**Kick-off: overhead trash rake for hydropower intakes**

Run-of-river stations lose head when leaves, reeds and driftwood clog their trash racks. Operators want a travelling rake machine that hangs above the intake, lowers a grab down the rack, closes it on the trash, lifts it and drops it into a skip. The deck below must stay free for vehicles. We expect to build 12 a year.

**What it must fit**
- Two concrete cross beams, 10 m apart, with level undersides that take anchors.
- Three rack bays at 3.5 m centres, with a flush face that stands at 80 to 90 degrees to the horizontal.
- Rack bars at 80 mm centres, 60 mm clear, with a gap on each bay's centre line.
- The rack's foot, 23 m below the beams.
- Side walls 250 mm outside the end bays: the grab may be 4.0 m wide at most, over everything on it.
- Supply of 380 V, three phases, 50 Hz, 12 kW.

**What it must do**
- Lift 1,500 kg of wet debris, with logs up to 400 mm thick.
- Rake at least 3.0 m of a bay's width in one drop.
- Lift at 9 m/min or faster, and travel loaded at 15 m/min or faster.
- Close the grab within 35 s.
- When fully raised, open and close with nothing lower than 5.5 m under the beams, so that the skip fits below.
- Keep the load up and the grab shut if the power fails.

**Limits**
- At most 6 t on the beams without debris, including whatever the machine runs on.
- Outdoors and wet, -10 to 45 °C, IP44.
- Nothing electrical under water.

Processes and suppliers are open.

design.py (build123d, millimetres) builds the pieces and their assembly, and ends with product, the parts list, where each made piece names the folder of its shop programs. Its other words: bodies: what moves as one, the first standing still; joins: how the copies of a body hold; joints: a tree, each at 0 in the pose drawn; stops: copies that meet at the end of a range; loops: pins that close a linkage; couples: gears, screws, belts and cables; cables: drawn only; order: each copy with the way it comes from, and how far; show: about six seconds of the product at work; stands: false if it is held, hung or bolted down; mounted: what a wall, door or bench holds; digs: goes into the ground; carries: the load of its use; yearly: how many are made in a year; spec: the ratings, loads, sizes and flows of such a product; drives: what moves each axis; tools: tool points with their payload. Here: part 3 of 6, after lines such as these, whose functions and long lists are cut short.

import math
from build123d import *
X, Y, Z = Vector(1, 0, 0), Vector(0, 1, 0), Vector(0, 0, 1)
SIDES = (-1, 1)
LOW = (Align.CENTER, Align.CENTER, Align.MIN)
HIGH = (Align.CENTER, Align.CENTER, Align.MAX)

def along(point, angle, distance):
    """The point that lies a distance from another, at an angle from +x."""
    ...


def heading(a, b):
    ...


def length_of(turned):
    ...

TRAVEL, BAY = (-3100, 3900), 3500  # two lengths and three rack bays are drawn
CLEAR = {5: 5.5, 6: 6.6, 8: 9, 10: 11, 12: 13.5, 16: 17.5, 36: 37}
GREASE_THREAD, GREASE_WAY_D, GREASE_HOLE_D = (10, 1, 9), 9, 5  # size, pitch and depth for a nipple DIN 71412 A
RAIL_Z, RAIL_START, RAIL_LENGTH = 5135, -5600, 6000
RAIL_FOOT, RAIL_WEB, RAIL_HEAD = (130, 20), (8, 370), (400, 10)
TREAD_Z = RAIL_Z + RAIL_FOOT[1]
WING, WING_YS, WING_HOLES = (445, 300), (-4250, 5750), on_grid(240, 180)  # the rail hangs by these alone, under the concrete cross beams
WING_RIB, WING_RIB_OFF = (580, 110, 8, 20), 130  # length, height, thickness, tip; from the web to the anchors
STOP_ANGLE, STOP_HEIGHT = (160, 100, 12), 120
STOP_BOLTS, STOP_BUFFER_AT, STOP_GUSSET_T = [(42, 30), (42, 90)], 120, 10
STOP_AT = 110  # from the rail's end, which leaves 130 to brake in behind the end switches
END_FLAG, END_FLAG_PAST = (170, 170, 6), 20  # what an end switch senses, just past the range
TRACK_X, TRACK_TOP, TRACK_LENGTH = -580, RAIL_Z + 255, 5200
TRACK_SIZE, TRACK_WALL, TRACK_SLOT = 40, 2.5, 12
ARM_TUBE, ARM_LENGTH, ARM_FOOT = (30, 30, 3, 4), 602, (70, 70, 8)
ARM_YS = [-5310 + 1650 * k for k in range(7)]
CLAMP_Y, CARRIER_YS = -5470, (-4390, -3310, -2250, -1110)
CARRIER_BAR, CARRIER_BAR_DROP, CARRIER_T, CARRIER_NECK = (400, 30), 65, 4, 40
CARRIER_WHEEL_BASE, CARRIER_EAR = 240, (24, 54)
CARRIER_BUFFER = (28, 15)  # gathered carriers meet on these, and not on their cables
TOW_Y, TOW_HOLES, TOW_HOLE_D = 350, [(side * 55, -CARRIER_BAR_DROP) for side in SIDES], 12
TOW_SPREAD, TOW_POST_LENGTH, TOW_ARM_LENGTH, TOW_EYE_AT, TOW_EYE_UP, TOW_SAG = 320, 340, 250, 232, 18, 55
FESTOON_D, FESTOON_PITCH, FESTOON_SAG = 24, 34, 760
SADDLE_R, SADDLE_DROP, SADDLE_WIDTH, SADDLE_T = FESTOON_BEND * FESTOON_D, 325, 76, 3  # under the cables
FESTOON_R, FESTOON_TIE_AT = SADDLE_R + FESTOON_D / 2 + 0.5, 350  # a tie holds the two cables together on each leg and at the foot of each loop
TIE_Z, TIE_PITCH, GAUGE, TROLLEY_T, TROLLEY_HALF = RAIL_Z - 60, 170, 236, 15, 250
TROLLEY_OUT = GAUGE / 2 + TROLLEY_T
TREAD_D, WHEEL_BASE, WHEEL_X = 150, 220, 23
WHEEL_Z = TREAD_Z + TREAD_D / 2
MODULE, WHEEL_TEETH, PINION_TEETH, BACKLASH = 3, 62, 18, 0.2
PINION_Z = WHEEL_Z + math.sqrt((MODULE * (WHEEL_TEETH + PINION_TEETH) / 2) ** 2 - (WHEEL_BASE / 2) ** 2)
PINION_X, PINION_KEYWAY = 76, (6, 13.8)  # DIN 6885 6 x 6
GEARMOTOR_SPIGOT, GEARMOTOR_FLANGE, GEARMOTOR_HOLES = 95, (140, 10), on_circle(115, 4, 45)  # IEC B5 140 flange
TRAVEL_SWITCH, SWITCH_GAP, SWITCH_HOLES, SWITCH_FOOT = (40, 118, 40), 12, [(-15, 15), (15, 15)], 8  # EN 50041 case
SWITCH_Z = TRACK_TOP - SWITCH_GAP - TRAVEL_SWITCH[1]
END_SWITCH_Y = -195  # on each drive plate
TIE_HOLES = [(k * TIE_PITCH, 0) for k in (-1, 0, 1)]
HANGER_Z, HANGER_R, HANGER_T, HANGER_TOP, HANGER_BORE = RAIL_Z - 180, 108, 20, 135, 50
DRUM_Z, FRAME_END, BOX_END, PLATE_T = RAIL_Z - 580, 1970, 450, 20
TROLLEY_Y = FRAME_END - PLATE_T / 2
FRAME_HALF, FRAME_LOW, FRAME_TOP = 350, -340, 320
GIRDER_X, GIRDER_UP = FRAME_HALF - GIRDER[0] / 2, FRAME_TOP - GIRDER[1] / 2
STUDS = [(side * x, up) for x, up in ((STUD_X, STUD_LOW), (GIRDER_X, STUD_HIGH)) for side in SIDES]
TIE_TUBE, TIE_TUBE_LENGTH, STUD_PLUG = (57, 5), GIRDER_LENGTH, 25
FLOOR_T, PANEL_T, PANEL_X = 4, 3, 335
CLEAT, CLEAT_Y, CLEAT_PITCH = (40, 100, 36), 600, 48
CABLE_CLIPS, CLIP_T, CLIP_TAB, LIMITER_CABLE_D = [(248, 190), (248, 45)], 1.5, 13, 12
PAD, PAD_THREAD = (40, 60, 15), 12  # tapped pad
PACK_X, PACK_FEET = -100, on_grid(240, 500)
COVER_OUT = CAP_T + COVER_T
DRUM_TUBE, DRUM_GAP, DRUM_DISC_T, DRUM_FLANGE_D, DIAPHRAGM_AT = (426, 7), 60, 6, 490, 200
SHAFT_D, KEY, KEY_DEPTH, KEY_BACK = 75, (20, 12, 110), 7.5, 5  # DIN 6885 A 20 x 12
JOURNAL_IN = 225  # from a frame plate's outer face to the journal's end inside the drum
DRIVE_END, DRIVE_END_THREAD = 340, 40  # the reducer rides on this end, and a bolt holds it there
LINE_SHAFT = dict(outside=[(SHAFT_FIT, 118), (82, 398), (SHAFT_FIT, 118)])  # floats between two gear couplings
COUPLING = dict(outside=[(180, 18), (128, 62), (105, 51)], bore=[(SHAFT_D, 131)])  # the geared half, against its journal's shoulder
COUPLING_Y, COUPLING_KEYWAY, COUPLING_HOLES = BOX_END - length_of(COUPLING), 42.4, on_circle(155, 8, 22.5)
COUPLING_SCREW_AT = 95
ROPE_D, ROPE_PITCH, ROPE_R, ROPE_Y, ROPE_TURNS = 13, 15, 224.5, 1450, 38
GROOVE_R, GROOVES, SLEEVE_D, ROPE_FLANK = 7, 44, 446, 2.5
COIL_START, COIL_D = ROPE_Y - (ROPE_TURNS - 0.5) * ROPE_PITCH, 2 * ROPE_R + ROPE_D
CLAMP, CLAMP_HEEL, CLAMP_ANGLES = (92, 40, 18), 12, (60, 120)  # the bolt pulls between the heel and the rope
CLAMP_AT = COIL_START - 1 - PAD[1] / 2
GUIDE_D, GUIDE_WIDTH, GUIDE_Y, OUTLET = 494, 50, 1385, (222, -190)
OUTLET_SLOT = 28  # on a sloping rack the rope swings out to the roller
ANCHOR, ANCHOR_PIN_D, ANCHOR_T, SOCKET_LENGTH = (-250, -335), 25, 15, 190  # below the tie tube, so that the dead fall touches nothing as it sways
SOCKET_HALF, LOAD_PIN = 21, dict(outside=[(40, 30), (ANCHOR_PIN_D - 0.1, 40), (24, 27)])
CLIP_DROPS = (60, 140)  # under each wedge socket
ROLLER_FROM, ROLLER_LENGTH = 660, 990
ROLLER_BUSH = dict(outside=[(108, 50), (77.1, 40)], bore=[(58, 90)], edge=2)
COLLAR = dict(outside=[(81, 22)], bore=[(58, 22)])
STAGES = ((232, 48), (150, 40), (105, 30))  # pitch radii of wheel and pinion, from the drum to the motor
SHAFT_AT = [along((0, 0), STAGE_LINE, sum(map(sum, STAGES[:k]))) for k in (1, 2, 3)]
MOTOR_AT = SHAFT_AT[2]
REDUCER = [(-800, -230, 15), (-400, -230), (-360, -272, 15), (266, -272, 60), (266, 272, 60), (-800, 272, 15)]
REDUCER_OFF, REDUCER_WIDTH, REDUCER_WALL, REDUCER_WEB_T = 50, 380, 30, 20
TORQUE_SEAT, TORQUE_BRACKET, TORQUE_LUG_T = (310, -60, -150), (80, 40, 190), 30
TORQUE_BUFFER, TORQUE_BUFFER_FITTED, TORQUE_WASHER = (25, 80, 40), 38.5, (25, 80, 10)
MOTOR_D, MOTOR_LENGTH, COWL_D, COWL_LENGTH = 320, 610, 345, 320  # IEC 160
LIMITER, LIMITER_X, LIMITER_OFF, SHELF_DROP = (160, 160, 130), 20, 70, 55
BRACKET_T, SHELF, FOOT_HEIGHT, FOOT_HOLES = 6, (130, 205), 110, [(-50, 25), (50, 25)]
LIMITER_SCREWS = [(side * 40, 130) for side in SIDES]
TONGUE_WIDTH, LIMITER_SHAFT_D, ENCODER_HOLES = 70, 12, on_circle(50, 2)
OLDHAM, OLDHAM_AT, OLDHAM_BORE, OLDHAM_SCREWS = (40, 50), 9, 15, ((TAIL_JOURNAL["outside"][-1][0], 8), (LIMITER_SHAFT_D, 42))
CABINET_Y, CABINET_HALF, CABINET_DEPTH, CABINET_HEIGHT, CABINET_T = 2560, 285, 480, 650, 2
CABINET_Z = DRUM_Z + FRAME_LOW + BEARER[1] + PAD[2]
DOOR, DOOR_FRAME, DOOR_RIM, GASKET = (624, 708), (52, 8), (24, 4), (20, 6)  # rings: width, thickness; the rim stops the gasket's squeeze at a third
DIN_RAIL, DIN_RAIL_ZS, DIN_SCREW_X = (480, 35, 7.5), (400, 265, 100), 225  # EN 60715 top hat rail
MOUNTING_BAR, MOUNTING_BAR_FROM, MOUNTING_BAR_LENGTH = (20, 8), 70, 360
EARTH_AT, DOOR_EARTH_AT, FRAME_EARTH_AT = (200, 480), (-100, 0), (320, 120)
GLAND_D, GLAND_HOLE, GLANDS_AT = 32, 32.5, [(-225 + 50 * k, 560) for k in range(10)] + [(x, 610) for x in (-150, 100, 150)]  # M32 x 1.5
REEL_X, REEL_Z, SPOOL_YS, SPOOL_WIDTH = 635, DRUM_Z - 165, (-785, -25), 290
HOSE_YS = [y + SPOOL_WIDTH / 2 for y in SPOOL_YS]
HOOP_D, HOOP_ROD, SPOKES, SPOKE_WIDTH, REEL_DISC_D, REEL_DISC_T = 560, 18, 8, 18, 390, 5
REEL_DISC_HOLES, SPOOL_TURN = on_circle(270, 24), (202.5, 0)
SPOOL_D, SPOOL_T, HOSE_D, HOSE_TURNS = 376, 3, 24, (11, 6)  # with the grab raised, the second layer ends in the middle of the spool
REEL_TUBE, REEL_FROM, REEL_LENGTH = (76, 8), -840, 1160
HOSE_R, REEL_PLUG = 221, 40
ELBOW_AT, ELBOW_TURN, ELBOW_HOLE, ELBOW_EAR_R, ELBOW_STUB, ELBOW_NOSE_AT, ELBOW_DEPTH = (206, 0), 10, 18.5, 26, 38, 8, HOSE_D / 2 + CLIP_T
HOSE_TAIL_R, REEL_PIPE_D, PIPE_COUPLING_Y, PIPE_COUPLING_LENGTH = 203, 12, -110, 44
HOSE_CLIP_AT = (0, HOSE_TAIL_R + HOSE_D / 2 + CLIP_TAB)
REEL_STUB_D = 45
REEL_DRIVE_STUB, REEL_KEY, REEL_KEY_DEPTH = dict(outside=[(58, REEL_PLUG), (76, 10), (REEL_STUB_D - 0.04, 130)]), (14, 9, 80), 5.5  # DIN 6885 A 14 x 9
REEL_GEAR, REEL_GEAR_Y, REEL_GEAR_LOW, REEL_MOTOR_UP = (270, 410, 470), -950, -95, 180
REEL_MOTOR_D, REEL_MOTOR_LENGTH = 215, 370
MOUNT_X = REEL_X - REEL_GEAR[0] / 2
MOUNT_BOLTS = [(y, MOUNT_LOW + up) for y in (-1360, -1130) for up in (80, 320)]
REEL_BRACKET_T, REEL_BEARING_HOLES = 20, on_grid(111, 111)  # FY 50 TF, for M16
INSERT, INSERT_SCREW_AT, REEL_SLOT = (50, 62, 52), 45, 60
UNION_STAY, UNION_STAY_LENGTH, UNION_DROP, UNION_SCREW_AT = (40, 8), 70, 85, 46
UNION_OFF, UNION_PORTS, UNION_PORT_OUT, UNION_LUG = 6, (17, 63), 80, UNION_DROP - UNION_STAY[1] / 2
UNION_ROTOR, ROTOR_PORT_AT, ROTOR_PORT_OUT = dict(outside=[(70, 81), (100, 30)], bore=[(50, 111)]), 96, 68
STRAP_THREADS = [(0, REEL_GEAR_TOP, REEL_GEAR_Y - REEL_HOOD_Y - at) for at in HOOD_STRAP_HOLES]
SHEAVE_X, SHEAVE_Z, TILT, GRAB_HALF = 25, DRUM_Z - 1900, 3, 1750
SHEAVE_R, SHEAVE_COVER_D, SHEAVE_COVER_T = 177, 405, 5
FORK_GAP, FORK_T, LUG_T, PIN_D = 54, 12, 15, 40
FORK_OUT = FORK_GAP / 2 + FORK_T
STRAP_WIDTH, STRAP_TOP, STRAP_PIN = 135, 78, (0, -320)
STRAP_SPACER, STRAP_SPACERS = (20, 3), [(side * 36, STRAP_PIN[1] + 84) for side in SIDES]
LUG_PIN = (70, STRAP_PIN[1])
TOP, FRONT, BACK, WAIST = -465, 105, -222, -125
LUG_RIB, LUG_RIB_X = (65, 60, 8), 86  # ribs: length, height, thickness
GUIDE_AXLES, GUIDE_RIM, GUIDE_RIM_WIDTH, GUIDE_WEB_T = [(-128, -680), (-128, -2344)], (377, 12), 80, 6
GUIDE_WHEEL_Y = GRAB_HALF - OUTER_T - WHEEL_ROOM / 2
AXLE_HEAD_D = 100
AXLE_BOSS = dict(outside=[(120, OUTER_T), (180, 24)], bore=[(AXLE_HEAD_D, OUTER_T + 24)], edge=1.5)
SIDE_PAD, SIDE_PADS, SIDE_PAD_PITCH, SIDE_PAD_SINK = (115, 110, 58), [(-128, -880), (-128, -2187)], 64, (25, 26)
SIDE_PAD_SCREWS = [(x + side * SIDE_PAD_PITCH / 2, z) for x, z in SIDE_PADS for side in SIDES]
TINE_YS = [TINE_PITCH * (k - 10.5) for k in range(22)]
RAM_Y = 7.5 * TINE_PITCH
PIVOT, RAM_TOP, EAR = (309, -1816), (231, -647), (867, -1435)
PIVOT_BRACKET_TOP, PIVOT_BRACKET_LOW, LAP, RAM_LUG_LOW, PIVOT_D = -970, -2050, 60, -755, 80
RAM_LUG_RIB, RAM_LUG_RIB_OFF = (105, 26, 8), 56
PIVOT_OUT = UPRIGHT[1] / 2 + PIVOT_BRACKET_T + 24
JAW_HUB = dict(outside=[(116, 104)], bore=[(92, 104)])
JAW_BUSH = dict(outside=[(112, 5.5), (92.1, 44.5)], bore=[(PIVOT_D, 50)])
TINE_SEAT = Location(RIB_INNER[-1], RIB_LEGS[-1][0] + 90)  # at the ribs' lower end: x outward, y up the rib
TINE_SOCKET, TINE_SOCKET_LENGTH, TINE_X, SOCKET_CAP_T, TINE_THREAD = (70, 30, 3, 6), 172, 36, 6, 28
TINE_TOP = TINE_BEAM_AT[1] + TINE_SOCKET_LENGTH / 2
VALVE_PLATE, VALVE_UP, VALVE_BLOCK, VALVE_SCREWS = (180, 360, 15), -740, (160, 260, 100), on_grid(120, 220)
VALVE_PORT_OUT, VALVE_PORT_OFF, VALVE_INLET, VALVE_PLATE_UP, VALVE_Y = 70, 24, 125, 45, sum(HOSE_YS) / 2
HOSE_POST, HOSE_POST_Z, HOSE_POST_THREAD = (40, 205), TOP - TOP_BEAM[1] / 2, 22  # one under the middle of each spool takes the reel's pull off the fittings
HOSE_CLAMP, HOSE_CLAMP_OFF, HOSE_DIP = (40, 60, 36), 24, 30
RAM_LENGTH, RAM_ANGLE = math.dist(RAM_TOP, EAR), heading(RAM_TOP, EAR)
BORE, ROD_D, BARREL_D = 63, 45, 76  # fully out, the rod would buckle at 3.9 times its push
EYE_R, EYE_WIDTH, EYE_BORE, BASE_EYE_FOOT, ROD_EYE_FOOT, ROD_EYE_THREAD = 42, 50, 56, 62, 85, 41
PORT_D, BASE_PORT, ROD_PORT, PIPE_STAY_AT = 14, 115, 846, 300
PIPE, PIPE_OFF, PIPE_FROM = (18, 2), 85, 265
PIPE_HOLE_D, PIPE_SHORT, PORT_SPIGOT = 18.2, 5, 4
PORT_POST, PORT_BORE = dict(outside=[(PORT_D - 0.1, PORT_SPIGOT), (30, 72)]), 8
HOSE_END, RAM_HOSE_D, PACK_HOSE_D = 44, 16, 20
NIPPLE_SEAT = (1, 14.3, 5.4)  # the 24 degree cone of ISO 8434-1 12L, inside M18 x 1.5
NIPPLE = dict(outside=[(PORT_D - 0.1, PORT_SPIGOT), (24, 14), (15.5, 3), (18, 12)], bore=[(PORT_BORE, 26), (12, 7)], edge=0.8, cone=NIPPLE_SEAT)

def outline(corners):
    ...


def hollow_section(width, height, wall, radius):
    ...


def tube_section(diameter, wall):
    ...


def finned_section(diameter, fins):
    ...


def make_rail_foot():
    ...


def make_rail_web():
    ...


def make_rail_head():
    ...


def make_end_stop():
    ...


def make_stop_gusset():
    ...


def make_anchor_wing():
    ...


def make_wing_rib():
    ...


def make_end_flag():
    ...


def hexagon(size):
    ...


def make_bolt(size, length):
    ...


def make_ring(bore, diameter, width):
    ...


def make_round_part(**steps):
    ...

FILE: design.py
def make_festoon_track():
    with BuildPart() as piece:
        with BuildSketch():
            add(hollow_section(TRACK_SIZE, TRACK_SIZE, TRACK_WALL, 3.5))
            Rectangle(TRACK_SLOT, TRACK_SIZE, align=(Align.CENTER, Align.MAX), mode=Mode.SUBTRACT)
        extrude(amount=TRACK_LENGTH)
    return piece.part


def make_saddle(ears):
    """The hanger plate, buffers and cable saddle of a festoon carrier; the origin is the track's top."""
    with BuildPart() as piece:
        with BuildSketch(Plane.YZ), Locations((0, -CARRIER_BAR_DROP)):
            Rectangle(*CARRIER_BAR)
            Rectangle(CARRIER_NECK, SADDLE_DROP - SADDLE_R + SADDLE_T - CARRIER_BAR_DROP, align=(Align.CENTER, Align.MAX))
            with Locations(*[(y, 0) for y in ears]):
                RectangleRounded(*CARRIER_EAR, 8, align=(Align.CENTER, Align.MIN))
        extrude(amount=CARRIER_T / 2, both=True)
        with Locations(*[Plane((0, side * CARRIER_BAR[0] / 2, -CARRIER_BAR_DROP), z_dir=Y * side) for side in SIDES]):
            Cylinder(CARRIER_BUFFER[0] / 2, CARRIER_BUFFER[1], align=LOW)
        with BuildSketch(Plane.YZ), Locations((0, -SADDLE_DROP)):
            add(tube_section(2 * SADDLE_R, SADDLE_T))
            Rectangle(3 * SADDLE_R, 2 * SADDLE_R, align=(Align.CENTER, Align.MAX), mode=Mode.SUBTRACT)
        extrude(amount=SADDLE_WIDTH / 2, both=True)
    return piece.part


def make_festoon_carrier():
    room, axles = TRACK_SIZE - 2 * TRACK_WALL, [side * CARRIER_WHEEL_BASE / 2 for side in SIDES]
    with BuildPart() as piece:
        add(make_saddle(axles))
        with Locations(Plane.YZ), Locations(*[(y, -TRACK_SIZE / 2 - 0.15, 0.3 - room / 2) for y in axles]):
            add(make_round_part(outside=[(room - 0.4, 10), (10, room - 20.6), (room - 0.4, 10)], edge=1.5))
    return piece.part


def make_towed_carrier():
    with BuildPart() as piece:
        add(make_festoon_carrier())
        with Locations(Plane.YZ), Locations(*TOW_HOLES):
            Hole(TOW_HOLE_D / 2)
    return piece.part


def make_eye_bolt():
    with BuildPart() as piece:
        Cylinder(4, 40, align=HIGH)
        Cylinder(10, 6, align=LOW)
        with BuildSketch(Plane.YZ), Locations((0, TOW_EYE_UP + 1)):
            add(tube_section(2 * TOW_EYE_UP, 8))
        extrude(amount=4, both=True)
    return piece.part


def make_festoon_clamp():
    room = TRACK_SIZE - 2 * TRACK_WALL
    with BuildPart() as piece:
        add(make_saddle([0]))
        with BuildSketch(Plane.XZ):
            with Locations((0, -TRACK_SIZE / 2)):
                RectangleRounded(room, room, 2)
            with Locations((0, -TRACK_SIZE)):
                Rectangle(TRACK_SIZE, 6, align=(Align.CENTER, Align.MAX))
        extrude(amount=40, both=True)
    return piece.part


def make_travel_gearmotor():
    with BuildPart() as piece:
        with Locations((0, 0, -3)):
            add(make_round_part(outside=[(GEARMOTOR_SPIGOT - 0.04, 3), GEARMOTOR_FLANGE, (84, 40), (220, 120)], edge=6))
        with BuildSketch(Plane.XY.offset(170)):
            add(finned_section(200, 24))
        extrude(amount=210)
        with Locations((0, 0, 380)):
            add(make_round_part(outside=[(208, 122)], edge=10))
        with Locations((110, 0, 260)):
            Box(70, 100, 100)
        with Locations((0, 0, -3)):
            Cylinder(14.05, 63, align=LOW, mode=Mode.SUBTRACT)
        with Locations((0, 0, 59.9)):
            Cylinder(80.1, 30.2, align=LOW, mode=Mode.SUBTRACT)
        with Locations(*GEARMOTOR_HOLES):
            Cylinder(CLEAR[8] / 2, GEARMOTOR_FLANGE[1], align=LOW, mode=Mode.SUBTRACT)
    return piece.part


def make_travel_switch():
    with BuildPart() as piece:
        Box(*TRAVEL_SWITCH, align=(Align.CENTER, Align.MIN, Align.MIN))
        chamfer(piece.edges().group_by(Axis.Y)[-1], 2)
        with Locations((0, 0, TRAVEL_SWITCH[2])), Locations(*SWITCH_HOLES):
            CounterBoreHole(CLEAR[5] / 2, 4.5, TRAVEL_SWITCH[2] - SWITCH_FOOT)
    return piece.part


def make_travel_output():
    with BuildPart() as piece:
        with Locations((0, 0, PINION_X - TROLLEY_OUT - 5)):
            add(make_round_part(outside=[(22, 3.7), (21, 1.3), (22, 34), (28, 83), (160, 30)], edge=0.5))
        with Locations((0, 0, PINION_X - TROLLEY_OUT + 3)):
            Box(13.5, PINION_KEYWAY[0], 28, align=(Align.MIN, Align.CENTER, Align.MIN))
    return piece.part


# The hoist gearmotor's origin is the drum axis on the far plate's outer face, with z toward the drum.
def make_hoist_reducer():
    with BuildPart() as piece:
        with BuildSketch(Plane.XY.offset(-REDUCER_OFF)):
            add(outline(REDUCER))
        extrude(amount=-REDUCER_WIDTH)
        with BuildSketch(Plane(TORQUE_SEAT, X, Y).offset(TORQUE_BUFFER_FITTED)):
            Circle(TORQUE_BUFFER[1] / 2)
            Rectangle(50, TORQUE_BUFFER[1], align=(Align.MAX, Align.CENTER))
            Circle(16, mode=Mode.SUBTRACT)
        extrude(amount=TORQUE_LUG_T)
        with BuildSketch(Plane.XY.offset(-REDUCER_OFF - REDUCER_WIDTH)):
            for at, radius in zip([(0, 0)] + SHAFT_AT, (100, 70, 55)):
                with Locations(at):
                    Circle(radius)
        extrude(amount=-15)
        with BuildSketch(Plane.XY.offset(-REDUCER_OFF - REDUCER_WALL)):
            Circle(STAGES[0][0] + 18)
            add(outline([(0, -210), (0, 210), (-150, 160), (-260, 160), (-300, 250), (-780, 250), (-780, -210), (-300, -210), (-260, -160), (-150, -160)]))
        extrude(amount=2 * REDUCER_WALL - REDUCER_WIDTH, mode=Mode.SUBTRACT)
        for at, diameter, depth in zip([(0, 0)] + SHAFT_AT, (110, 70, 50, 62), [REDUCER_WIDTH] * 3 + [REDUCER_WALL]):
            with Locations((*at, -REDUCER_OFF)):
                Cylinder(diameter / 2 + 0.05, depth, align=HIGH, mode=Mode.SUBTRACT)
        Hole(30)  # for the spanner; its cap isn't drawn
        with Locations(Plane((-600, REDUCER[0][1], -REDUCER_OFF - REDUCER_WIDTH / 2), X, -Y)), GridLocations(170, 200, 2, 2):
            Cylinder(14, 8, align=LOW)
    return piece.part


def make_reducer_output():
    web = REDUCER_OFF + REDUCER_WIDTH - DRIVE_END - 0.1
    with BuildPart() as piece:
        add(make_round_part(outside=[(110, 30), (125, 9.8), (2 * STAGES[0][0] - 0.4, 100), (125, 210), (110, 30)]))
        with BuildSketch(Plane.XY.offset(web)):
            Circle(SHAFT_D / 2)
            Rectangle(COUPLING_KEYWAY, KEY[0], align=(Align.MIN, Align.CENTER))
        extrude(amount=DRIVE_END, mode=Mode.SUBTRACT)
        Cylinder(SHAFT_D / 2, web - REDUCER_WEB_T, align=LOW, mode=Mode.SUBTRACT)
        Hole(CLEAR[16] / 2)
    return piece.part


def make_coupling_half(turned):
    with BuildPart() as piece:
        add(make_round_part(**turned))
        Box(COUPLING_KEYWAY, KEY[0], length_of(turned), align=(Align.MIN, Align.CENTER, Align.MIN), mode=Mode.SUBTRACT)
        with Locations(*COUPLING_HOLES):
            Hole(5.1)
    return piece.part


def make_coupling():
    """The crowned hub and its sleeve, which can tilt by a degree, are drawn as one"""
    with BuildPart() as piece:
        add(make_coupling_half(COUPLING))
        with Locations(Plane((0, 0, COUPLING_SCREW_AT), z_dir=X)):
            Cylinder(5, 60, align=LOW, mode=Mode.SUBTRACT)
    return piece.part


def make_limiter_coupling():
    """Its two hubs and the sliding disc between them are drawn as one"""
    with BuildPart() as piece:
        Cylinder(OLDHAM[0] / 2, OLDHAM[1], align=LOW)
        for (bore, screw_at), start in zip(OLDHAM_SCREWS, (0, OLDHAM[1] - OLDHAM_BORE)):
            with Locations((0, 0, start)):
                Cylinder(round(bore) / 2, OLDHAM_BORE, align=LOW, mode=Mode.SUBTRACT)
            with Locations(Plane((0, 0, screw_at), z_dir=Y)):
                Cylinder(3, OLDHAM[0], align=LOW, mode=Mode.SUBTRACT)
    return piece.part


def make_reducer_third_shaft():
    return make_round_part(outside=[(70, 30), (2 * STAGES[0][1], 119.8), (80, 20), (2 * STAGES[1][0] - 0.4, 70), (80, 110), (70, 30)])


def make_reducer_second_shaft():
    return make_round_part(outside=[(50, 30), (60, 134.8), (2 * STAGES[1][1], 80), (60, 35), (2 * STAGES[2][0] - 0.4, 50), (60, 20), (50, 30)])


def make_hoist_stator():
    with BuildPart() as piece:
        add(make_round_part(outside=[(350, 18), (250, 60)], edge=3))
        with BuildSketch(Plane.XY.offset(70)):
            add(finned_section(MOTOR_D, 32))
        extrude(amount=MOTOR_LENGTH - 70)
        with Locations((0, 180, 190)):
            Box(170, 110, 170)
        with BuildSketch(Plane.XY.offset(18)), PolarLocations(150, 4, 45):
            add(hexagon(16))
        extrude(amount=10)
        Cylinder(22.55, MOTOR_LENGTH, align=LOW, mode=Mode.SUBTRACT)
        with Locations((0, 0, 109.9)):
            Cylinder(90, 420.2, align=LOW, mode=Mode.SUBTRACT)
    return piece.part


def make_hoist_rotor():
    with BuildPart() as piece:
        with Locations((0, 0, -105)):
            add(make_round_part(outside=[(2 * STAGES[2][1], 60), (45, 155), (56, 100), (179, 220), (56, 100), (45, 100), (190, 12), (45, 170), (70, 40)]))
        with Locations((0, 0, MOTOR_LENGTH + 205)), PolarLocations(85, 7):
            Box(110, 4, 35, align=LOW)
    return piece.part


def make_hoist_brake():
    return make_round_part(outside=[(230, 120)], bore=[(50, 19.8), (196, 12.4), (50, 87.8)])


def make_cowl(diameter, length):
    with BuildPart() as piece:
        Cylinder(diameter / 2, length, align=LOW)
        fillet(piece.edges().sort_by(Axis.Z)[-1], diameter / 10)
        with Locations((0, 0, 3)):
            Cylinder(diameter / 2 - 3, length - diameter / 10, align=LOW, mode=Mode.SUBTRACT)
        Cylinder(0.39 * diameter, length - 3, align=LOW, mode=Mode.SUBTRACT)
        with Locations((0, 0, length)), PolarLocations(0.24 * diameter, 16):
            Box(0.24 * diameter, 7, 10, mode=Mode.SUBTRACT)
    return piece.part


def make_grooved_sleeve(left=False):
    """Its groove is drawn V-shaped, and left out under the rope"""
    with BuildPart(mode=Mode.PRIVATE) as groove:
        with BuildLine() as path:
            Helix(ROPE_PITCH, ROPE_PITCH, ROPE_R, lefthand=left)
        with BuildSketch(Plane.XZ), Locations((ROPE_R + 1, 0)):
            RegularPolygon(GROOVE_R, 4)
        sweep(path=path.line, is_frenet=True)
    with BuildPart() as piece:
        with BuildSketch(Plane.XZ):
            with Locations((DRUM_TUBE[0] / 2, 0)):
                Rectangle((SLEEVE_D - DRUM_TUBE[0]) / 2, GROOVES * ROPE_PITCH, align=Align.MIN)
            with Locations((ROPE_R - ROPE_D / 2, 0)):
                Rectangle(ROPE_D, ROPE_TURNS * ROPE_PITCH, align=Align.MIN, mode=Mode.SUBTRACT)
        revolve(axis=Axis.Z)
        for k in range(ROPE_TURNS, GROOVES):
            with Locations((0, 0, (k - 0.5) * ROPE_PITCH)):
                add(groove.part, mode=Mode.SUBTRACT)
    return piece.part


def make_rope_coil():
    """The turns, which are the rope guide's thread, are drawn as ridges on one ring that stays full as the rope pays out"""
    with BuildPart() as piece:
        with BuildSketch(Plane.XZ):
            turn = ((ROPE_R, 0), (COIL_D / 2, ROPE_FLANK), (COIL_D / 2, ROPE_PITCH - ROPE_FLANK))
            ridges = [(r, k * ROPE_PITCH + at) for k in range(ROPE_TURNS) for r, at in turn] + [(ROPE_R, ROPE_TURNS * ROPE_PITCH)]
            add(outline(ridges + [(ROPE_R - ROPE_D / 2, at) for at in (ROPE_TURNS * ROPE_PITCH, 0)]))
        revolve(axis=Axis.Z)
    return piece.part


def make_hose_coil():
    """Two layers, drawn as rings on one body, which stays full as the hose pays out"""
    with BuildPart() as piece:
        with BuildSketch(Plane.XZ):
            for radius, turns in zip(((SPOOL_D + HOSE_D) / 2, HOSE_R), HOSE_TURNS):
                with Locations(*[(radius, (k + 0.5) * HOSE_D) for k in range(turns)]):
                    Circle(HOSE_D / 2 - 0.5)
                with Locations((SPOOL_D / 2 - 0.5, 0)):
                    Rectangle(radius - SPOOL_D / 2 + 4, turns * HOSE_D, align=Align.MIN)
        revolve(axis=Axis.Z)
    return piece.part


def make_rope_guide(left=False):
    """A split nut on the wound rope, with a fork that slides on the tie tube and an outlet for the rope."""
    reach = math.hypot(*STUDS[0])
    with BuildPart() as piece:
        Cylinder(GUIDE_D / 2, GUIDE_WIDTH)
        with BuildSketch():
            with Locations(Rot(0, 0, heading((0, 0), STUDS[0]))):
                RectangleRounded(reach + 25, 85, 10, align=(Align.MIN, Align.CENTER))
                with Locations((reach + 30, 0)):
                    SlotCenterToCenter(60, TIE_TUBE[0] + 1, mode=Mode.SUBTRACT)
            with Locations(Rot(0, 0, heading((0, 0), OUTLET))):
                Rectangle(math.hypot(*OUTLET), 26, align=(Align.MIN, Align.CENTER))
        extrude(amount=6, both=True)
        with BuildSketch(Plane((OUTLET[0] + OUTLET_SLOT / 2, OUTLET[1], 0), Z, Y)):
            with Locations(((GUIDE_Y - ROPE_Y) / 2, 0)):
                Rectangle(ROPE_Y - GUIDE_Y + 36, OUTLET_SLOT + 36)
            with Locations((GUIDE_Y - ROPE_Y, 0)):
                SlotCenterToCenter(OUTLET_SLOT, ROPE_D + 6, 90, mode=Mode.SUBTRACT)
        extrude(amount=12, both=True)
        Hole(COIL_D / 2)
        if left:
            mirror(about=Plane.XY, mode=Mode.REPLACE)
    return piece.part


def make_wedge_socket():
    with BuildPart() as piece:
        extrude(outline([(-22, 24, 18), (22, 24, 18), (22, -80), (14, -SOCKET_LENGTH), (-14, -SOCKET_LENGTH), (-22, -80)]), SOCKET_HALF, both=True)
        Box(60, 90, ANCHOR_T + 1, mode=Mode.SUBTRACT)
        Hole(ANCHOR_PIN_D / 2)
    return piece.part


def make_rope_clip():
    """It holds the rope's tail, which isn't drawn"""
    with BuildPart() as piece:
        Box(26, 48, 24)
        with Locations(Plane.YZ), GridLocations(28, 0, 2, 1):
            Cylinder(8, 34, align=LOW)
        Hole(ROPE_D / 2 - 1)  # squeezes the rope
    return piece.part


def make_limiter():
    with BuildPart() as piece:
        with Locations((LIMITER_X, -SHELF_DROP, LIMITER_OFF)):
            Box(*LIMITER, align=(Align.CENTER, Align.MIN, Align.MIN))
        fillet(piece.edges().filter_by(Axis.Y) + piece.edges().group_by(Axis.Y)[-1], 10)
        with BuildSketch(Plane((LIMITER_X, 25, LIMITER_OFF + LIMITER[2] / 2), X, Y)):
            RectangleRounded(LIMITER[0] + 8, LIMITER[2] + 8, 14)
        extrude(amount=10)
        Hole(LIMITER_SHAFT_D / 2 + 0.05)
        with Locations((0, 0, LIMITER_OFF + LIMITER[2] / 2)):
            Cylinder(26, 50.2, mode=Mode.SUBTRACT)
        with Locations(*[Plane((x, -SHELF_DROP, at + BRACKET_T), z_dir=-Y) for x, at in LIMITER_SCREWS]):
            Hole(4, 18)
    return piece.part


def make_limiter_shaft():
    start = OLDHAM_AT + OLDHAM[1] - OLDHAM_BORE
    with BuildPart() as piece:
        with Locations((0, 0, start)):
            Cylinder(LIMITER_SHAFT_D / 2, SHELF[1] + 35 - start, align=LOW)
        with Locations((0, 0, LIMITER_OFF + LIMITER[2] / 2)):
            Cylinder(25, 50)  # worm of the cam gearing
    return piece.part


def make_encoder():
    with BuildPart() as piece:
        add(make_round_part(outside=[(66, 4), (39, 46)]))
        Cylinder(LIMITER_SHAFT_D / 2 + 0.05, 28, align=LOW, mode=Mode.SUBTRACT)
        with Locations(*ENCODER_HOLES):
            Hole(CLEAR[5] / 2)
    return piece.part


def make_power_pack():
    with BuildPart() as piece:
        with Locations((0, 210, 8)):
            Box(196, 400, 210, align=LOW)  # tank
        fillet(piece.edges().filter_by(Axis.Y), 15)
        Box(280, 560, 8, align=LOW)
        with Locations((0, -30, 8)):
            Box(190, 80, 200, align=LOW)  # pump, filter and relief valve
        with Locations((95, -30, 110)):
            Box(90, 70, 70, align=(Align.MIN, Align.CENTER, Align.CENTER))  # 4/3 valve
        with Locations(Plane((150, -30, 110), z_dir=Y)):
            Cylinder(22, 210)
        with Locations((-50, 330, 218), (-50, -30, 208)):
            Cylinder(22, 35, align=LOW)  # filler, pressure switch
        with BuildSketch(Plane((0, -70, 112), X, -Y)):
            add(finned_section(196, 24))
        extrude(amount=240)
        with Locations(Plane((0, -310, 112), X, -Y)):
            add(make_round_part(outside=[(200, 90)], edge=10))
        with Locations((0, -190, 215)):
            Box(90, 100, 60)  # terminal box
        with Locations(*PACK_FEET):
            Hole(CLEAR[12] / 2)
    return piece.part

# The reel drive's origin is the reel axis on the case's far face, with z toward the motor.
def make_reel_reducer():
    with BuildPart() as piece:
        with Locations((0, REEL_GEAR_LOW)):
            Box(*REEL_GEAR, align=(Align.CENTER, Align.MIN, Align.MIN))
        fillet(piece.edges().filter_by(Axis.Z), 25)
        with Locations(*[(6, REEL_GEAR_LOW - 12, at) for at in (0, 260, REEL_GEAR[2] - 20)]):
            Box(REEL_GEAR[0] + 12, REEL_GEAR[1] - 20, 20, align=(Align.CENTER, Align.MIN, Align.MIN))
        Cylinder(85, 85, align=HIGH)
        with BuildSketch(Plane.XY.offset(REEL_GEAR[2])):
            with Locations((-95, 10)):
                add(hexagon(16))  # oil level plug
        extrude(amount=10)
        with BuildSketch(Plane((0, REEL_GEAR_LOW, REEL_GEAR[2] - 70), X, -Y)):
            add(hexagon(24))  # drain plug
        extrude(amount=18)
        with Locations((0, 0, -85)):
            Cylinder(35.05, 150, align=LOW, mode=Mode.SUBTRACT)
        with Locations((0, 0, 59.9)):
            Cylinder(80, 50.2, align=LOW, mode=Mode.SUBTRACT)
        with Locations(*[Plane((MOUNT_X - REEL_X, z - REEL_Z, REEL_GEAR_Y - y), z_dir=-X) for y, z in MOUNT_BOLTS]):
            Hole(8, 26)
        with Locations(*[Plane(at, z_dir=Y) for at in STRAP_THREADS]):
            Hole(4, 18)
    return piece.part


def make_reel_output():
    with BuildPart() as piece:
        add(make_round_part(outside=[(70, 160), (156, 50)]))
        with BuildSketch():
            Circle(REEL_STUB_D / 2)
            Rectangle(26.3, REEL_KEY[0], align=(Align.MIN, Align.CENTER))
        extrude(amount=135, mode=Mode.SUBTRACT)
    return piece.part


def make_reel_motor():
    with BuildPart() as piece:
        add(make_round_part(outside=[(250, 16), (180, 40)], edge=3))
        with BuildSketch(Plane.XY.offset(50)):
            add(finned_section(REEL_MOTOR_D, 24))
        extrude(amount=REEL_MOTOR_LENGTH - 50)
        with BuildSketch(Plane.XY.offset(16)), PolarLocations(107.5, 4, 45):
            add(hexagon(12))
        extrude(amount=8)
        with Locations((-105, 0, 110)):
            Box(50, 90, 90)
    return piece.part


def make_flange_bearing():
    with BuildPart() as piece:
        with BuildSketch():
            RectangleRounded(143, 143, 16)
        extrude(amount=16)
        Cylinder(54, 40, align=LOW)
        Hole(31.05)
        with Locations(*REEL_BEARING_HOLES):
            Hole(CLEAR[16] / 2)
    return piece.part


def make_bearing_insert():
    with BuildPart() as piece:
        add(make_ring(*INSERT))
        with Locations(Plane((0, 0, INSERT_SCREW_AT), z_dir=X)):
            Cylinder(4, INSERT[1], align=LOW, mode=Mode.SUBTRACT)
    return piece.part


def make_union_body():
    with BuildPart() as piece:
        add(make_round_part(outside=[(120, 80)], edge=3))
        with Locations((0, 0, UNION_SCREW_AT - UNION_OFF)):
            Box(30, UNION_LUG, 30, align=(Align.CENTER, Align.MAX, Align.CENTER))
        with Locations(*[Plane((0, 0, at), z_dir=-X) for at in UNION_PORTS]):
            Cylinder(13, UNION_PORT_OUT, align=LOW)
        Hole(UNION_ROTOR["outside"][0][0] / 2 + 0.05)
        with Locations(Plane((0, -UNION_LUG, UNION_SCREW_AT - UNION_OFF), z_dir=-Y)):
            Hole(5, 18)
    return piece.part


def make_union_spindle():
    with BuildPart() as piece:
        add(make_round_part(**UNION_ROTOR))
        with Locations(*[Plane((side * ROTOR_PORT_OUT, 0, ROTOR_PORT_AT), z_dir=X * -side) for side in SIDES]):
            Cylinder(11, 25, align=LOW)
        with Locations(Plane((0, 0, ROTOR_PORT_AT), z_dir=Y)):
            Cylinder(4, ROTOR_PORT_OUT, align=LOW, mode=Mode.SUBTRACT)
    return piece.part


def make_spool_elbow():
    """The origin is the flange's inner face; the pipe's cutting ring and nut aren't drawn"""
    with BuildPart() as piece:
        Box(24, 24, ELBOW_DEPTH + 12, align=HIGH)
        Cylinder(9, ELBOW_STUB, align=LOW)
        with Locations(Plane((0, ELBOW_NOSE_AT, -ELBOW_DEPTH), X, Y)):
            add(make_round_part(**{**NIPPLE, "outside": [(18, length_of(NIPPLE))]}))
            Cylinder(PORT_BORE / 2, 2 * ELBOW_NOSE_AT, mode=Mode.SUBTRACT)
        with Locations((0, 0, ELBOW_STUB)):
            Hole(5, ELBOW_STUB + ELBOW_DEPTH + 5)
    return piece.part


def make_fitting_hexagon(length, bore):
    with BuildPart() as piece:
        extrude(hexagon(16), length)
        Hole(bore / 2)
    return piece.part


def make_sheave():
    with BuildPart() as piece:
        with BuildSketch(Plane.XZ):
            half = [(27.05, 20), (60, 20), (66, 7), (150, 7), (165, 18), (194, 20), (194, 15), (SHEAVE_R - 3, 6.3)]
            add(outline(half + [(r, -z) for r, z in half[::-1]]))
            with Locations((SHEAVE_R, 0)):
                Circle(GROOVE_R, mode=Mode.SUBTRACT)
        revolve(axis=Axis.Z)
    return piece.part


def make_sheave_ring():
    with BuildPart() as piece:
        add(make_ring(PIN_D, 54, FORK_GAP))
        with Locations(Plane((0, 0, FORK_GAP / 2), z_dir=X)):
            Hole(GREASE_HOLE_D / 2)
    return piece.part


def make_valve_block():
    with BuildPart() as piece:
        Box(*VALVE_BLOCK[:2], 18, align=LOW)
        Box(VALVE_BLOCK[0], VALVE_BLOCK[1] - 85, VALVE_BLOCK[2], align=LOW)
        with BuildSketch(Plane((0, 0, VALVE_PORT_OUT), X, Y)), GridLocations(2 * VALVE_PORT_OFF, 0, 2, 1):
            add(hexagon(16))
        extrude(amount=115)  # check valve cartridges
        with Locations(Plane((0, 0, VALVE_PORT_OUT), Y, X)), GridLocations(2 * VALVE_PORT_OFF, 0, 2, 1):
            Cylinder(12, VALVE_BLOCK[0] + 40)
        with GridLocations(2 * VALVE_PORT_OFF, 0, 2, 1):
            Cylinder(14, VALVE_INLET, align=LOW)
        with Locations(*VALVE_SCREWS):
            Hole(CLEAR[12] / 2)
    return piece.part


def make_din_rail():
    with BuildPart() as piece:
        with BuildSketch(Plane.YZ):
            half = [(13.5, 0), (13.5, 6.5), (17.5, 6.5), (17.5, 7.5), (12.5, 7.5), (12.5, 1)]
            add(outline(half + [(-y, z) for y, z in half[::-1]]))
        extrude(amount=DIN_RAIL[0] / 2, both=True)
        with GridLocations(2 * DIN_SCREW_X, 0, 2, 1):
            Hole(CLEAR[5] / 2)
    return piece.part


def make_rail_device(width, height, depth):
    """Switchgear that clips on a top hat rail; the origin is the rail's face."""
    with BuildPart() as piece:
        with BuildSketch(Plane.YZ):
            half = [(17.5, 0), (17.5, -1), (16, -1), (16, -4), (height / 2, -4), (height / 2, 0.7 * depth), (height / 4, 0.7 * depth), (height / 4, depth)]
            add(outline(half + [(-y, z) for y, z in half[::-1]]))
        extrude(amount=width / 2, both=True)
    return piece.part


def make_cable_cleat():
    with BuildPart() as piece:
        Box(*CLEAT)
        fillet(piece.edges().filter_by(Axis.X).group_by(Axis.Z)[-1], 8)
        Hole(CLEAR[12] / 2)
        with Locations(Plane.YZ), GridLocations(CLEAT_PITCH, 0, 2, 1):
            Hole(FESTOON_D / 2 - 0.3)  # grips the sheath
    return piece.part


def make_hose_clamp():
    with BuildPart() as piece:
        with Locations((0, HOSE_CLAMP[1] / 4)):
            Box(*HOSE_CLAMP)
        fillet(piece.edges().filter_by(Axis.X).group_by(Axis.Z)[-1].sort_by(Axis.Y)[-1], 12)
        Hole(CLEAR[12] / 2)
        with Locations(Plane.YZ), Locations((HOSE_CLAMP_OFF, 0)):
            Hole(HOSE_D / 2 - 0.3)  # grips the cover
    return piece.part


def make_p_clip(diameter):
    """Its screw stands at the origin; what it holds runs along y, on the -x side."""
    off = diameter / 2 + CLIP_TAB
    with BuildPart() as piece:
        with BuildSketch(Plane.XZ):
            with Locations((-off, diameter / 2 + CLIP_T)):
                add(tube_section(diameter + 2 * CLIP_T, CLIP_T + 0.2))
            with Locations((-off, 0)):
                Rectangle(off + 8, CLIP_T, align=Align.MIN)
        extrude(amount=8, both=True)
        Hole(CLEAR[6] / 2)
    return piece.part


def make_hose_end():
    """The nut draws the nose, with its O-ring, into the nipple's cone."""
    with BuildPart() as piece:
        with BuildSketch():
            RegularPolygon(12, 6, major_radius=False)
        extrude(amount=18)
        Cylinder(11, HOSE_END, align=LOW)
        Cylinder(9, 13, align=LOW, mode=Mode.SUBTRACT)
        with Locations((0, 0, NIPPLE["outside"][-1][1])):
            Cylinder(NIPPLE_SEAT[1] / 2, 1, align=LOW)
            Cone(NIPPLE["bore"][-1][0] / 2, NIPPLE_SEAT[1] / 2, NIPPLE_SEAT[2], align=HIGH)
        Hole(PORT_BORE / 2)
    return piece.part


def make_grease_nipple():
    with BuildPart() as piece:
        with BuildSketch():
            RegularPolygon(5.5, 6, major_radius=False)
        extrude(amount=4)
        Cylinder(GREASE_THREAD[0] / 2, 5.5, align=HIGH)
        add(make_round_part(outside=[(5, 8), (6.5, 4.5)]))
    return piece.part


def make_gland_nut():
    with BuildPart() as piece:
        with BuildSketch():
            RegularPolygon(20, 6, major_radius=False, rotation=30)
        extrude(amount=7)
        Hole(GLAND_D / 2)
    return piece.part


def make_cable_gland():
    with BuildPart() as piece:
        extrude(hexagon(24), 8)
        Cylinder(GLAND_D / 2, 12, align=HIGH)
        add(make_round_part(outside=[(35, 32)], edge=3))
        Hole(FESTOON_D / 2 + 0.5)
    return piece.part


# ================================================================ places
def on(at, way, x=None):
    """A place whose z points that way."""
    return Location(Plane(origin=at, x_dir=x, z_dir=way))


def across(y, thickness, at=(0, 0)):
    """A plate square to the rail, centred on y."""
    return on((at[0], y + thickness / 2, at[1]), -Y, X)


def axial(at, y, way):
    """A round piece that starts at y and runs along the rail, toward +y (1) or -y (-1)."""
    return on((at[0], y, at[1]), Y * way, X)


def upright_axial(at, y, way, up=1):
    """The same with the piece's y up (1) or down (-1)."""
    return on((at[0], y, at[1]), Y * way, X * (-way * up))


def in_keyway(shaft_d, depth, at):
    return on((shaft_d / 2 - depth, 0, at), X, Z)


def clipped(device):
    return DIN_RAILS[device[0]] * Pos(device[1], 0, DIN_RAIL[2])


def wheel_phase(side):
    """Turns a gap of the wheel toward the pinion's tooth."""
    line = heading((0, PINION_Z), (side * WHEEL_BASE / 2, WHEEL_Z))
    return Rot(0, 0, line + 180 + line * PINION_TEETH / WHEEL_TEETH + 180 / WHEEL_TEETH)


def festoon_arc(centre, start, end):
    """Points (y, z) and headings of a festoon cable that turns about a centre from one heading to another."""
    ways = [start + (end - start) * k / 3 for k in range(4)]
    return [(along(centre, way + math.copysign(90, start - end), FESTOON_R), way) for way in ways]


def festoon_loop(y, after):
    """Down from one saddle's crown to the foot, which bends no tighter than a saddle, and up to the next: each half as (arc, tie, arc)."""
    saddle, foot = (y, SADDLE_Z), ((y + after) / 2, SADDLE_Z - FESTOON_SAG + FESTOON_R)
    slope = heading(saddle, foot) - math.degrees(math.asin(2 * FESTOON_R / math.dist(saddle, foot)))
    off, onto = festoon_arc(saddle, 0, slope), festoon_arc((after, SADDLE_Z), -slope, 0)
    return ((off, (along(off[-1][0], slope, FESTOON_TIE_AT), slope), festoon_arc(foot, slope, 0)),
            (festoon_arc(foot, 0, -slope), (along(onto[0][0], -slope, -FESTOON_TIE_AT), -slope), onto))


def under_track(at, way):
    """A place in the festoon's plane whose z points along the cables."""
    return on((TRACK_X, *at), (0, *along(CENTRE, way, 1)), X)


def spot(place, *at):
    return (place * Pos(*at)).position


def way_in(place, *way):
    return spot(place, *way) - place.position


CENTRE, FLIP = (0, 0), Rot(180, 0, 0)
DRUM = Pos(0, 0, DRUM_Z)
BLOCK = Pos(SHEAVE_X, 0, SHEAVE_Z)
GRAB = BLOCK * Pos(0, 0, STRAP_PIN[1]) * Rot(0, TILT, 0) * Pos(-LUG_PIN[0], 0, -LUG_PIN[1])
REEL = Pos(REEL_X, 0, REEL_Z)
RAIL_ENDS = [(RAIL_START, 1), (RAIL_START + 2 * RAIL_LENGTH, -1)]
STOPS = [on((side * RAIL_WEB[0] / 2, y + way * STOP_AT, WHEEL_Z), Z * (-side * way), X * side) * Pos(0, 0, -STOP_HEIGHT / 2) for y, way in RAIL_ENDS for side in SIDES]
STOP_BOLT_PLACES = [on((0, y + way * (STOP_AT - back), WHEEL_Z - STOP_HEIGHT / 2 + up), X) for y, way in RAIL_ENDS for back, up in STOP_BOLTS]
STOP_GRIP = RAIL_WEB[0] / 2 + STOP_ANGLE[2]
ARM_FEET = [on((-RAIL_WEB[0] / 2, y, TRACK_TOP + ARM_TUBE[1] / 2), -X, Y) for y in ARM_YS]
WING_RIBS = [on((side * RAIL_WEB[0] / 2, y + k * WING_RIB_OFF, TREAD_Z + RAIL_WEB[1]), Y * side, X * side) for y in WING_YS for side in SIDES for k in SIDES]
END_FLAGS = [Pos(RAIL_WEB[0] / 2, travel + END_SWITCH_Y + end * (TROLLEY_Y + END_FLAG_PAST + END_FLAG[1] / 2), TRACK_TOP) for end, travel in zip(SIDES, TRAVEL)]
SADDLE_YS, SADDLE_Z = (CLAMP_Y, *CARRIER_YS, TOW_Y), TRACK_TOP - SADDLE_DROP
FESTOON_LOOPS = [festoon_loop(*ends) for ends in zip(SADDLE_YS, SADDLE_YS[1:])]
FESTOON_TIES = [under_track(*tie) for (_, down, foot), (_, up, _) in FESTOON_LOOPS for tie in (down, foot[-1], up)]
TOW_ARMS = [on((ARM_TUBE[0] / 2 - GIRDER_X, TOW_Y + end * TOW_SPREAD, DRUM_Z + FRAME_TOP + TOW_POST_LENGTH + ARM_TUBE[1] / 2), -X, Y) for end in SIDES]
TOW_EYES = [Pos(spot(place, 0, -ARM_TUBE[1] / 2, TOW_EYE_AT)) for place in TOW_ARMS]
WHEEL_SPOTS = [(end, side, pair) for side in SIDES for end in SIDES for pair in SIDES]  # four idle wheels, then four driven ones
WHEELS = [on((0, end * TROLLEY_Y + pair * WHEEL_BASE / 2, WHEEL_Z), X * side, Y) for end, side, pair in WHEEL_SPOTS]
PINIONS = [on((0, end * TROLLEY_Y, PINION_Z), X, Y) for end in SIDES]
SWITCH = on((-TROLLEY_OUT, TROLLEY_Y, SWITCH_Z), -X, -Y)
END_SWITCHES = [on((TROLLEY_OUT, end * TROLLEY_Y + END_SWITCH_Y, SWITCH_Z), X, Y) for end in SIDES]
TIE_ENDS = [on((side * TROLLEY_OUT, end * TROLLEY_Y + y, TIE_Z), X * side, Y) for side in SIDES for end in SIDES for y, _ in TIE_HOLES]
HANGER_PINS = [axial((0, HANGER_Z), end * TROLLEY_Y, -end) for end in SIDES]
STUD_PLACES = [DRUM * axial(at, end * (FRAME_END - PLATE_T), end) for end in SIDES for at in STUDS]
STATIONS = [DRUM * axial(CENTRE, y, way) for y, way in ((-FRAME_END, 1), (-BOX_END, -1), (BOX_END, 1), (FRAME_END, -1))]  # plates' outer faces, z toward the drum
JOURNALS = [place * Pos(0, 0, JOURNAL_IN) * FLIP for place in STATIONS]
SHAFT_PLACE = DRUM * axial(CENTRE, -length_of(LINE_SHAFT) / 2, 1)
COUPLINGS = [DRUM * axial(CENTRE, end * COUPLING_Y, end) for end in SIDES]
COUPLING_BOLTS = [place * Pos(*at) for place in COUPLINGS for at in COUPLING_HOLES]
CLAMPS = [DRUM * axial(CENTRE, end * CLAMP_AT, end) * Rot(0, 0, angle) * on((DRUM_TUBE[0] / 2 + PAD[2], 0, 0), X, Z) for end in SIDES for angle in CLAMP_ANGLES]
ROLLER_ENDS = [DRUM * axial(STUDS[1], end * (ROLLER_FROM + ROLLER_LENGTH * (out > 0)), -end * out) for end in SIDES for out in SIDES]
COLLARS = [place * Pos(0, 0, -ROLLER_BUSH["outside"][0][1] - 0.5 - length_of(COLLAR)) * Rot(0, 0, 90 * way_in(place, 0, 0, 1).Y) for place in ROLLER_ENDS]
ANCHORS_AT = [DRUM * axial(ANCHOR, end * ROPE_Y, -end) for end in SIDES]
DEAD_FALLS = [(Vector(ANCHOR[0], end * ROPE_Y, DRUM_Z + ANCHOR[1] - SOCKET_LENGTH), Vector(SHEAVE_X - SHEAVE_R, end * ROPE_Y, SHEAVE_Z)) for end in SIDES]
ROPE_CLIPS = [on(top + (low - top).normalized() * drop, top - low, (low - top).cross(Y)) for top, low in DEAD_FALLS for drop in CLIP_DROPS]
HOIST_DRIVE = DRUM * axial(CENTRE, FRAME_END, -1)
HOIST_MOTOR = HOIST_DRIVE * Pos(*MOTOR_AT, -REDUCER_OFF)
TORQUE_STACK = HOIST_DRIVE * on(TORQUE_SEAT, Y, X)
TORQUE_TOP = TORQUE_STACK * Pos(0, 0, 2 * TORQUE_BUFFER_FITTED + TORQUE_LUG_T)
GEAR_SHAFTS = [HOIST_DRIVE * Pos(*at, 0.1 - REDUCER_OFF - REDUCER_WIDTH) for at in [CENTRE] + SHAFT_AT[:2]]
COVER_FACE = DRUM * axial(CENTRE, -FRAME_END - COVER_OUT, -1)
ENCODER = COVER_FACE * Pos(0, 0, SHELF[1] + 2 * BRACKET_T)
CLIP_PLACES = [DRUM * axial(at, -FRAME_END, -1) for at in CABLE_CLIPS]
PACK = Pos(PACK_X, 0, DRUM_Z + FRAME_LOW + FLOOR_T + PAD[2])
GIRDER_TOP = DRUM_Z + FRAME_TOP
CLEAT_PLACE = Pos(-GIRDER_X, CLEAT_Y, GIRDER_TOP + PAD[2] + CLEAT[2] / 2)
CABINET_FLOOR = Pos(0, CABINET_Y + CABINET_DEPTH / 2, CABINET_Z)
CABINET_IN = CABINET_Z + CABINET_T
DOOR_PLACE = upright_axial((0, CABINET_IN + CABINET_HEIGHT / 2), CABINET_Y + CABINET_DEPTH + DOOR_FRAME[1] + DOOR_RIM[1], 1)
DIN_RAILS = [upright_axial((0, CABINET_IN + up), CABINET_Y + CABINET_T + MOUNTING_BAR[1], 1) for up in DIN_RAIL_ZS]
EARTHS = [axial((EARTH_AT[0], CABINET_IN + EARTH_AT[1]), CABINET_Y + CABINET_T, 1), DOOR_PLACE * Pos(*DOOR_EARTH_AT) * FLIP]  # on bare spots of the inner faces
FRAME_EARTH = DRUM * axial(FRAME_EARTH_AT, FRAME_END, 1)
GLANDS = [axial((x, CABINET_IN + up), CABINET_Y, -1) for x, up in GLANDS_AT]
SPIDERS = [REEL * axial(CENTRE, y + at, 1) * Rot(0, 0, turn) for y, turn in zip(SPOOL_YS, SPOOL_TURN) for at in (-REEL_DISC_T, SPOOL_WIDTH)]
REEL_STUB = REEL * axial(CENTRE, REEL_FROM + REEL_PLUG, -1)
REEL_DRIVE = REEL * axial(CENTRE, REEL_GEAR_Y, -1)
REEL_MOTOR = REEL_DRIVE * Pos(0, REEL_MOTOR_UP, REEL_GEAR[2])
REEL_BEARING = REEL * upright_axial(CENTRE, BOX_END + PLATE_T, 1)
UNION = REEL * upright_axial(CENTRE, BOX_END - UNION_OFF, -1)
ELBOWS = [place * Pos(*ELBOW_AT) * Rot(0, 0, ELBOW_TURN) for place in SPIDERS[1::2]]
SPOOL_HOSE_ENDS = [place * on((0, ELBOW_NOSE_AT + length_of(NIPPLE) - NIPPLE["outside"][-1][1], -ELBOW_DEPTH), Y, X) for place in ELBOWS]
HOSE_CLIPS = [place * on((*HOSE_CLIP_AT, 0), -Z, Y) for place in SPIDERS[1::2]]
PIPE_COUPLING = REEL * axial((-REEL_DISC_HOLES[0][0], 0), PIPE_COUPLING_Y, -1)
AXLE_FACES = [GRAB * upright_axial(at, end * (GRAB_HALF + AXLE_BOSS["outside"][1][1]), end, up) for end in SIDES for at, up in zip(GUIDE_AXLES, SIDES)]
PIVOT_FACES = [GRAB * upright_axial(PIVOT, end * (RAM_Y + out * PIVOT_OUT), end * out) for end in SIDES for out in SIDES]
KEPT_PINS = [(face, AXLE_HEAD_D) for face in AXLE_FACES] + [(face, PIVOT_D) for face in PIVOT_FACES[1::2]]
GUIDE_WHEELS = [GRAB * axial(at, end * GUIDE_WHEEL_Y, 1) for end in SIDES for at in GUIDE_AXLES]
PAD_SEATS = [GRAB * axial(at, end * (GRAB_HALF + SIDE_PAD[2] - SIDE_PAD_SINK[1]), end) for end in SIDES for at in SIDE_PAD_SCREWS]
BLOCK_PINS = [BLOCK * axial(at, end * ROPE_Y, -end) for at in (CENTRE, STRAP_PIN) for end in SIDES]
SPACER_PLACES = [BLOCK * axial(at, end * ROPE_Y, end) for end in SIDES for at in STRAP_SPACERS]
LUG_RIBS = [GRAB * on((LUG_RIB_X, end * ROPE_Y + k * LUG_T / 2, TOP), X * -k, Z) for end in SIDES for k in SIDES]
RAM_LUG_RIBS = [GRAB * on((FRONT, end * (RAM_Y + out * FORK_OUT), RAM_TOP[1] + up * RAM_LUG_RIB_OFF), Z * (end * out), X) for end in SIDES for out in SIDES for up in SIDES]
RAM_PINS = [GRAB * axial(at, end * RAM_Y, -end) for at in (RAM_TOP, EAR) for end in SIDES]
FORK_YS = [end * (RAM_Y + out * (FORK_GAP + FORK_T) / 2) for end in SIDES for out in SIDES]
RAMS = [GRAB * Pos(RAM_TOP[0], end * RAM_Y, RAM_TOP[1]) * Rot(0, 90 - RAM_ANGLE, 180) for end in SIDES]
ROD_EYES = [ram * on((0, -EYE_WIDTH / 2, RAM_LENGTH), Y, -Z) for ram in RAMS]
NIPPLES = [ram * place for ram in RAMS for place in (on((BARREL_D / 2 - PORT_SPIGOT, 0, BASE_PORT), X), on((PIPE_OFF, 0, PIPE_FROM + PORT_SPIGOT), -Z))]
HOSE_ENDS = [place * Pos(0, 0, length_of(NIPPLE) - NIPPLE["outside"][-1][1]) for place in NIPPLES]
VALVE = GRAB * on((FRONT + VALVE_PLATE[2], VALVE_Y, VALVE_UP), X, Y)
HOSE_POSTS = [GRAB * on((FRONT, y + end * HOSE_CLAMP_OFF, HOSE_POST_Z), X, Z * end) for y, end in zip(HOSE_YS, SIDES)]
HOSE_CLAMPS = [place * Pos(0, 0, HOSE_POST[1] + HOSE_CLAMP[2] / 2) for place in HOSE_POSTS]
JAW_HUBS = [GRAB * across(end * RAM_Y, length_of(JAW_HUB), PIVOT) for end in SIDES]
JAW_BUSHES = [GRAB * axial(PIVOT, end * RAM_Y, -k) * Pos(0, 0, -length_of(JAW_HUB) / 2 - JAW_BUSH["outside"][0][1]) for end in SIDES for k in SIDES]
TINE_HEADS = [GRAB * across(y, 0) * TINE_SEAT * on((TINE_X, TINE_TOP, 0), Y, X) for y in TINE_YS]

if __name__ == "__main__":
    def copies(part, places):
        return [place * part for place in places]

    def lifted(places, by):
        return [place * Pos(0, 0, by) for place in places]

    assembly = Compound(children=[
        *copies(make_rail_head(), [upright_axial((0, TREAD_Z + RAIL_WEB[1] + RAIL_HEAD[1] / 2), *end) for end in RAIL_ENDS]),  # Rail head
        *copies(make_rail_web(), [upright_axial((0, TREAD_Z + RAIL_WEB[1] / 2), *end) for end in RAIL_ENDS]),  # Rail web
        *copies(make_rail_foot(), [upright_axial((0, RAIL_Z + RAIL_FOOT[1] / 2), *end) for end in RAIL_ENDS]),  # Rail foot
        *copies(make_anchor_wing(), [Pos(side * (RAIL_HEAD[0] + WING[0]) / 2, y, TREAD_Z + RAIL_WEB[1]) for y in WING_YS for side in SIDES]),  # Anchor wing
        *copies(make_wing_rib(), lifted(WING_RIBS, -WING_RIB[2] / 2)),  # Wing rib
        *copies(make_end_flag(), END_FLAGS),  # End flag
        *copies(make_end_stop(), STOPS),  # End stop
        *copies(make_stop_gusset(), [place * Pos(0, 0, at) for place in STOPS for at in (-STOP_GUSSET_T, STOP_HEIGHT)]),  # Stop gusset
        *copies(make_bolt(16, 50), lifted(STOP_BOLT_PLACES, STOP_GRIP)),  # Stop bolt
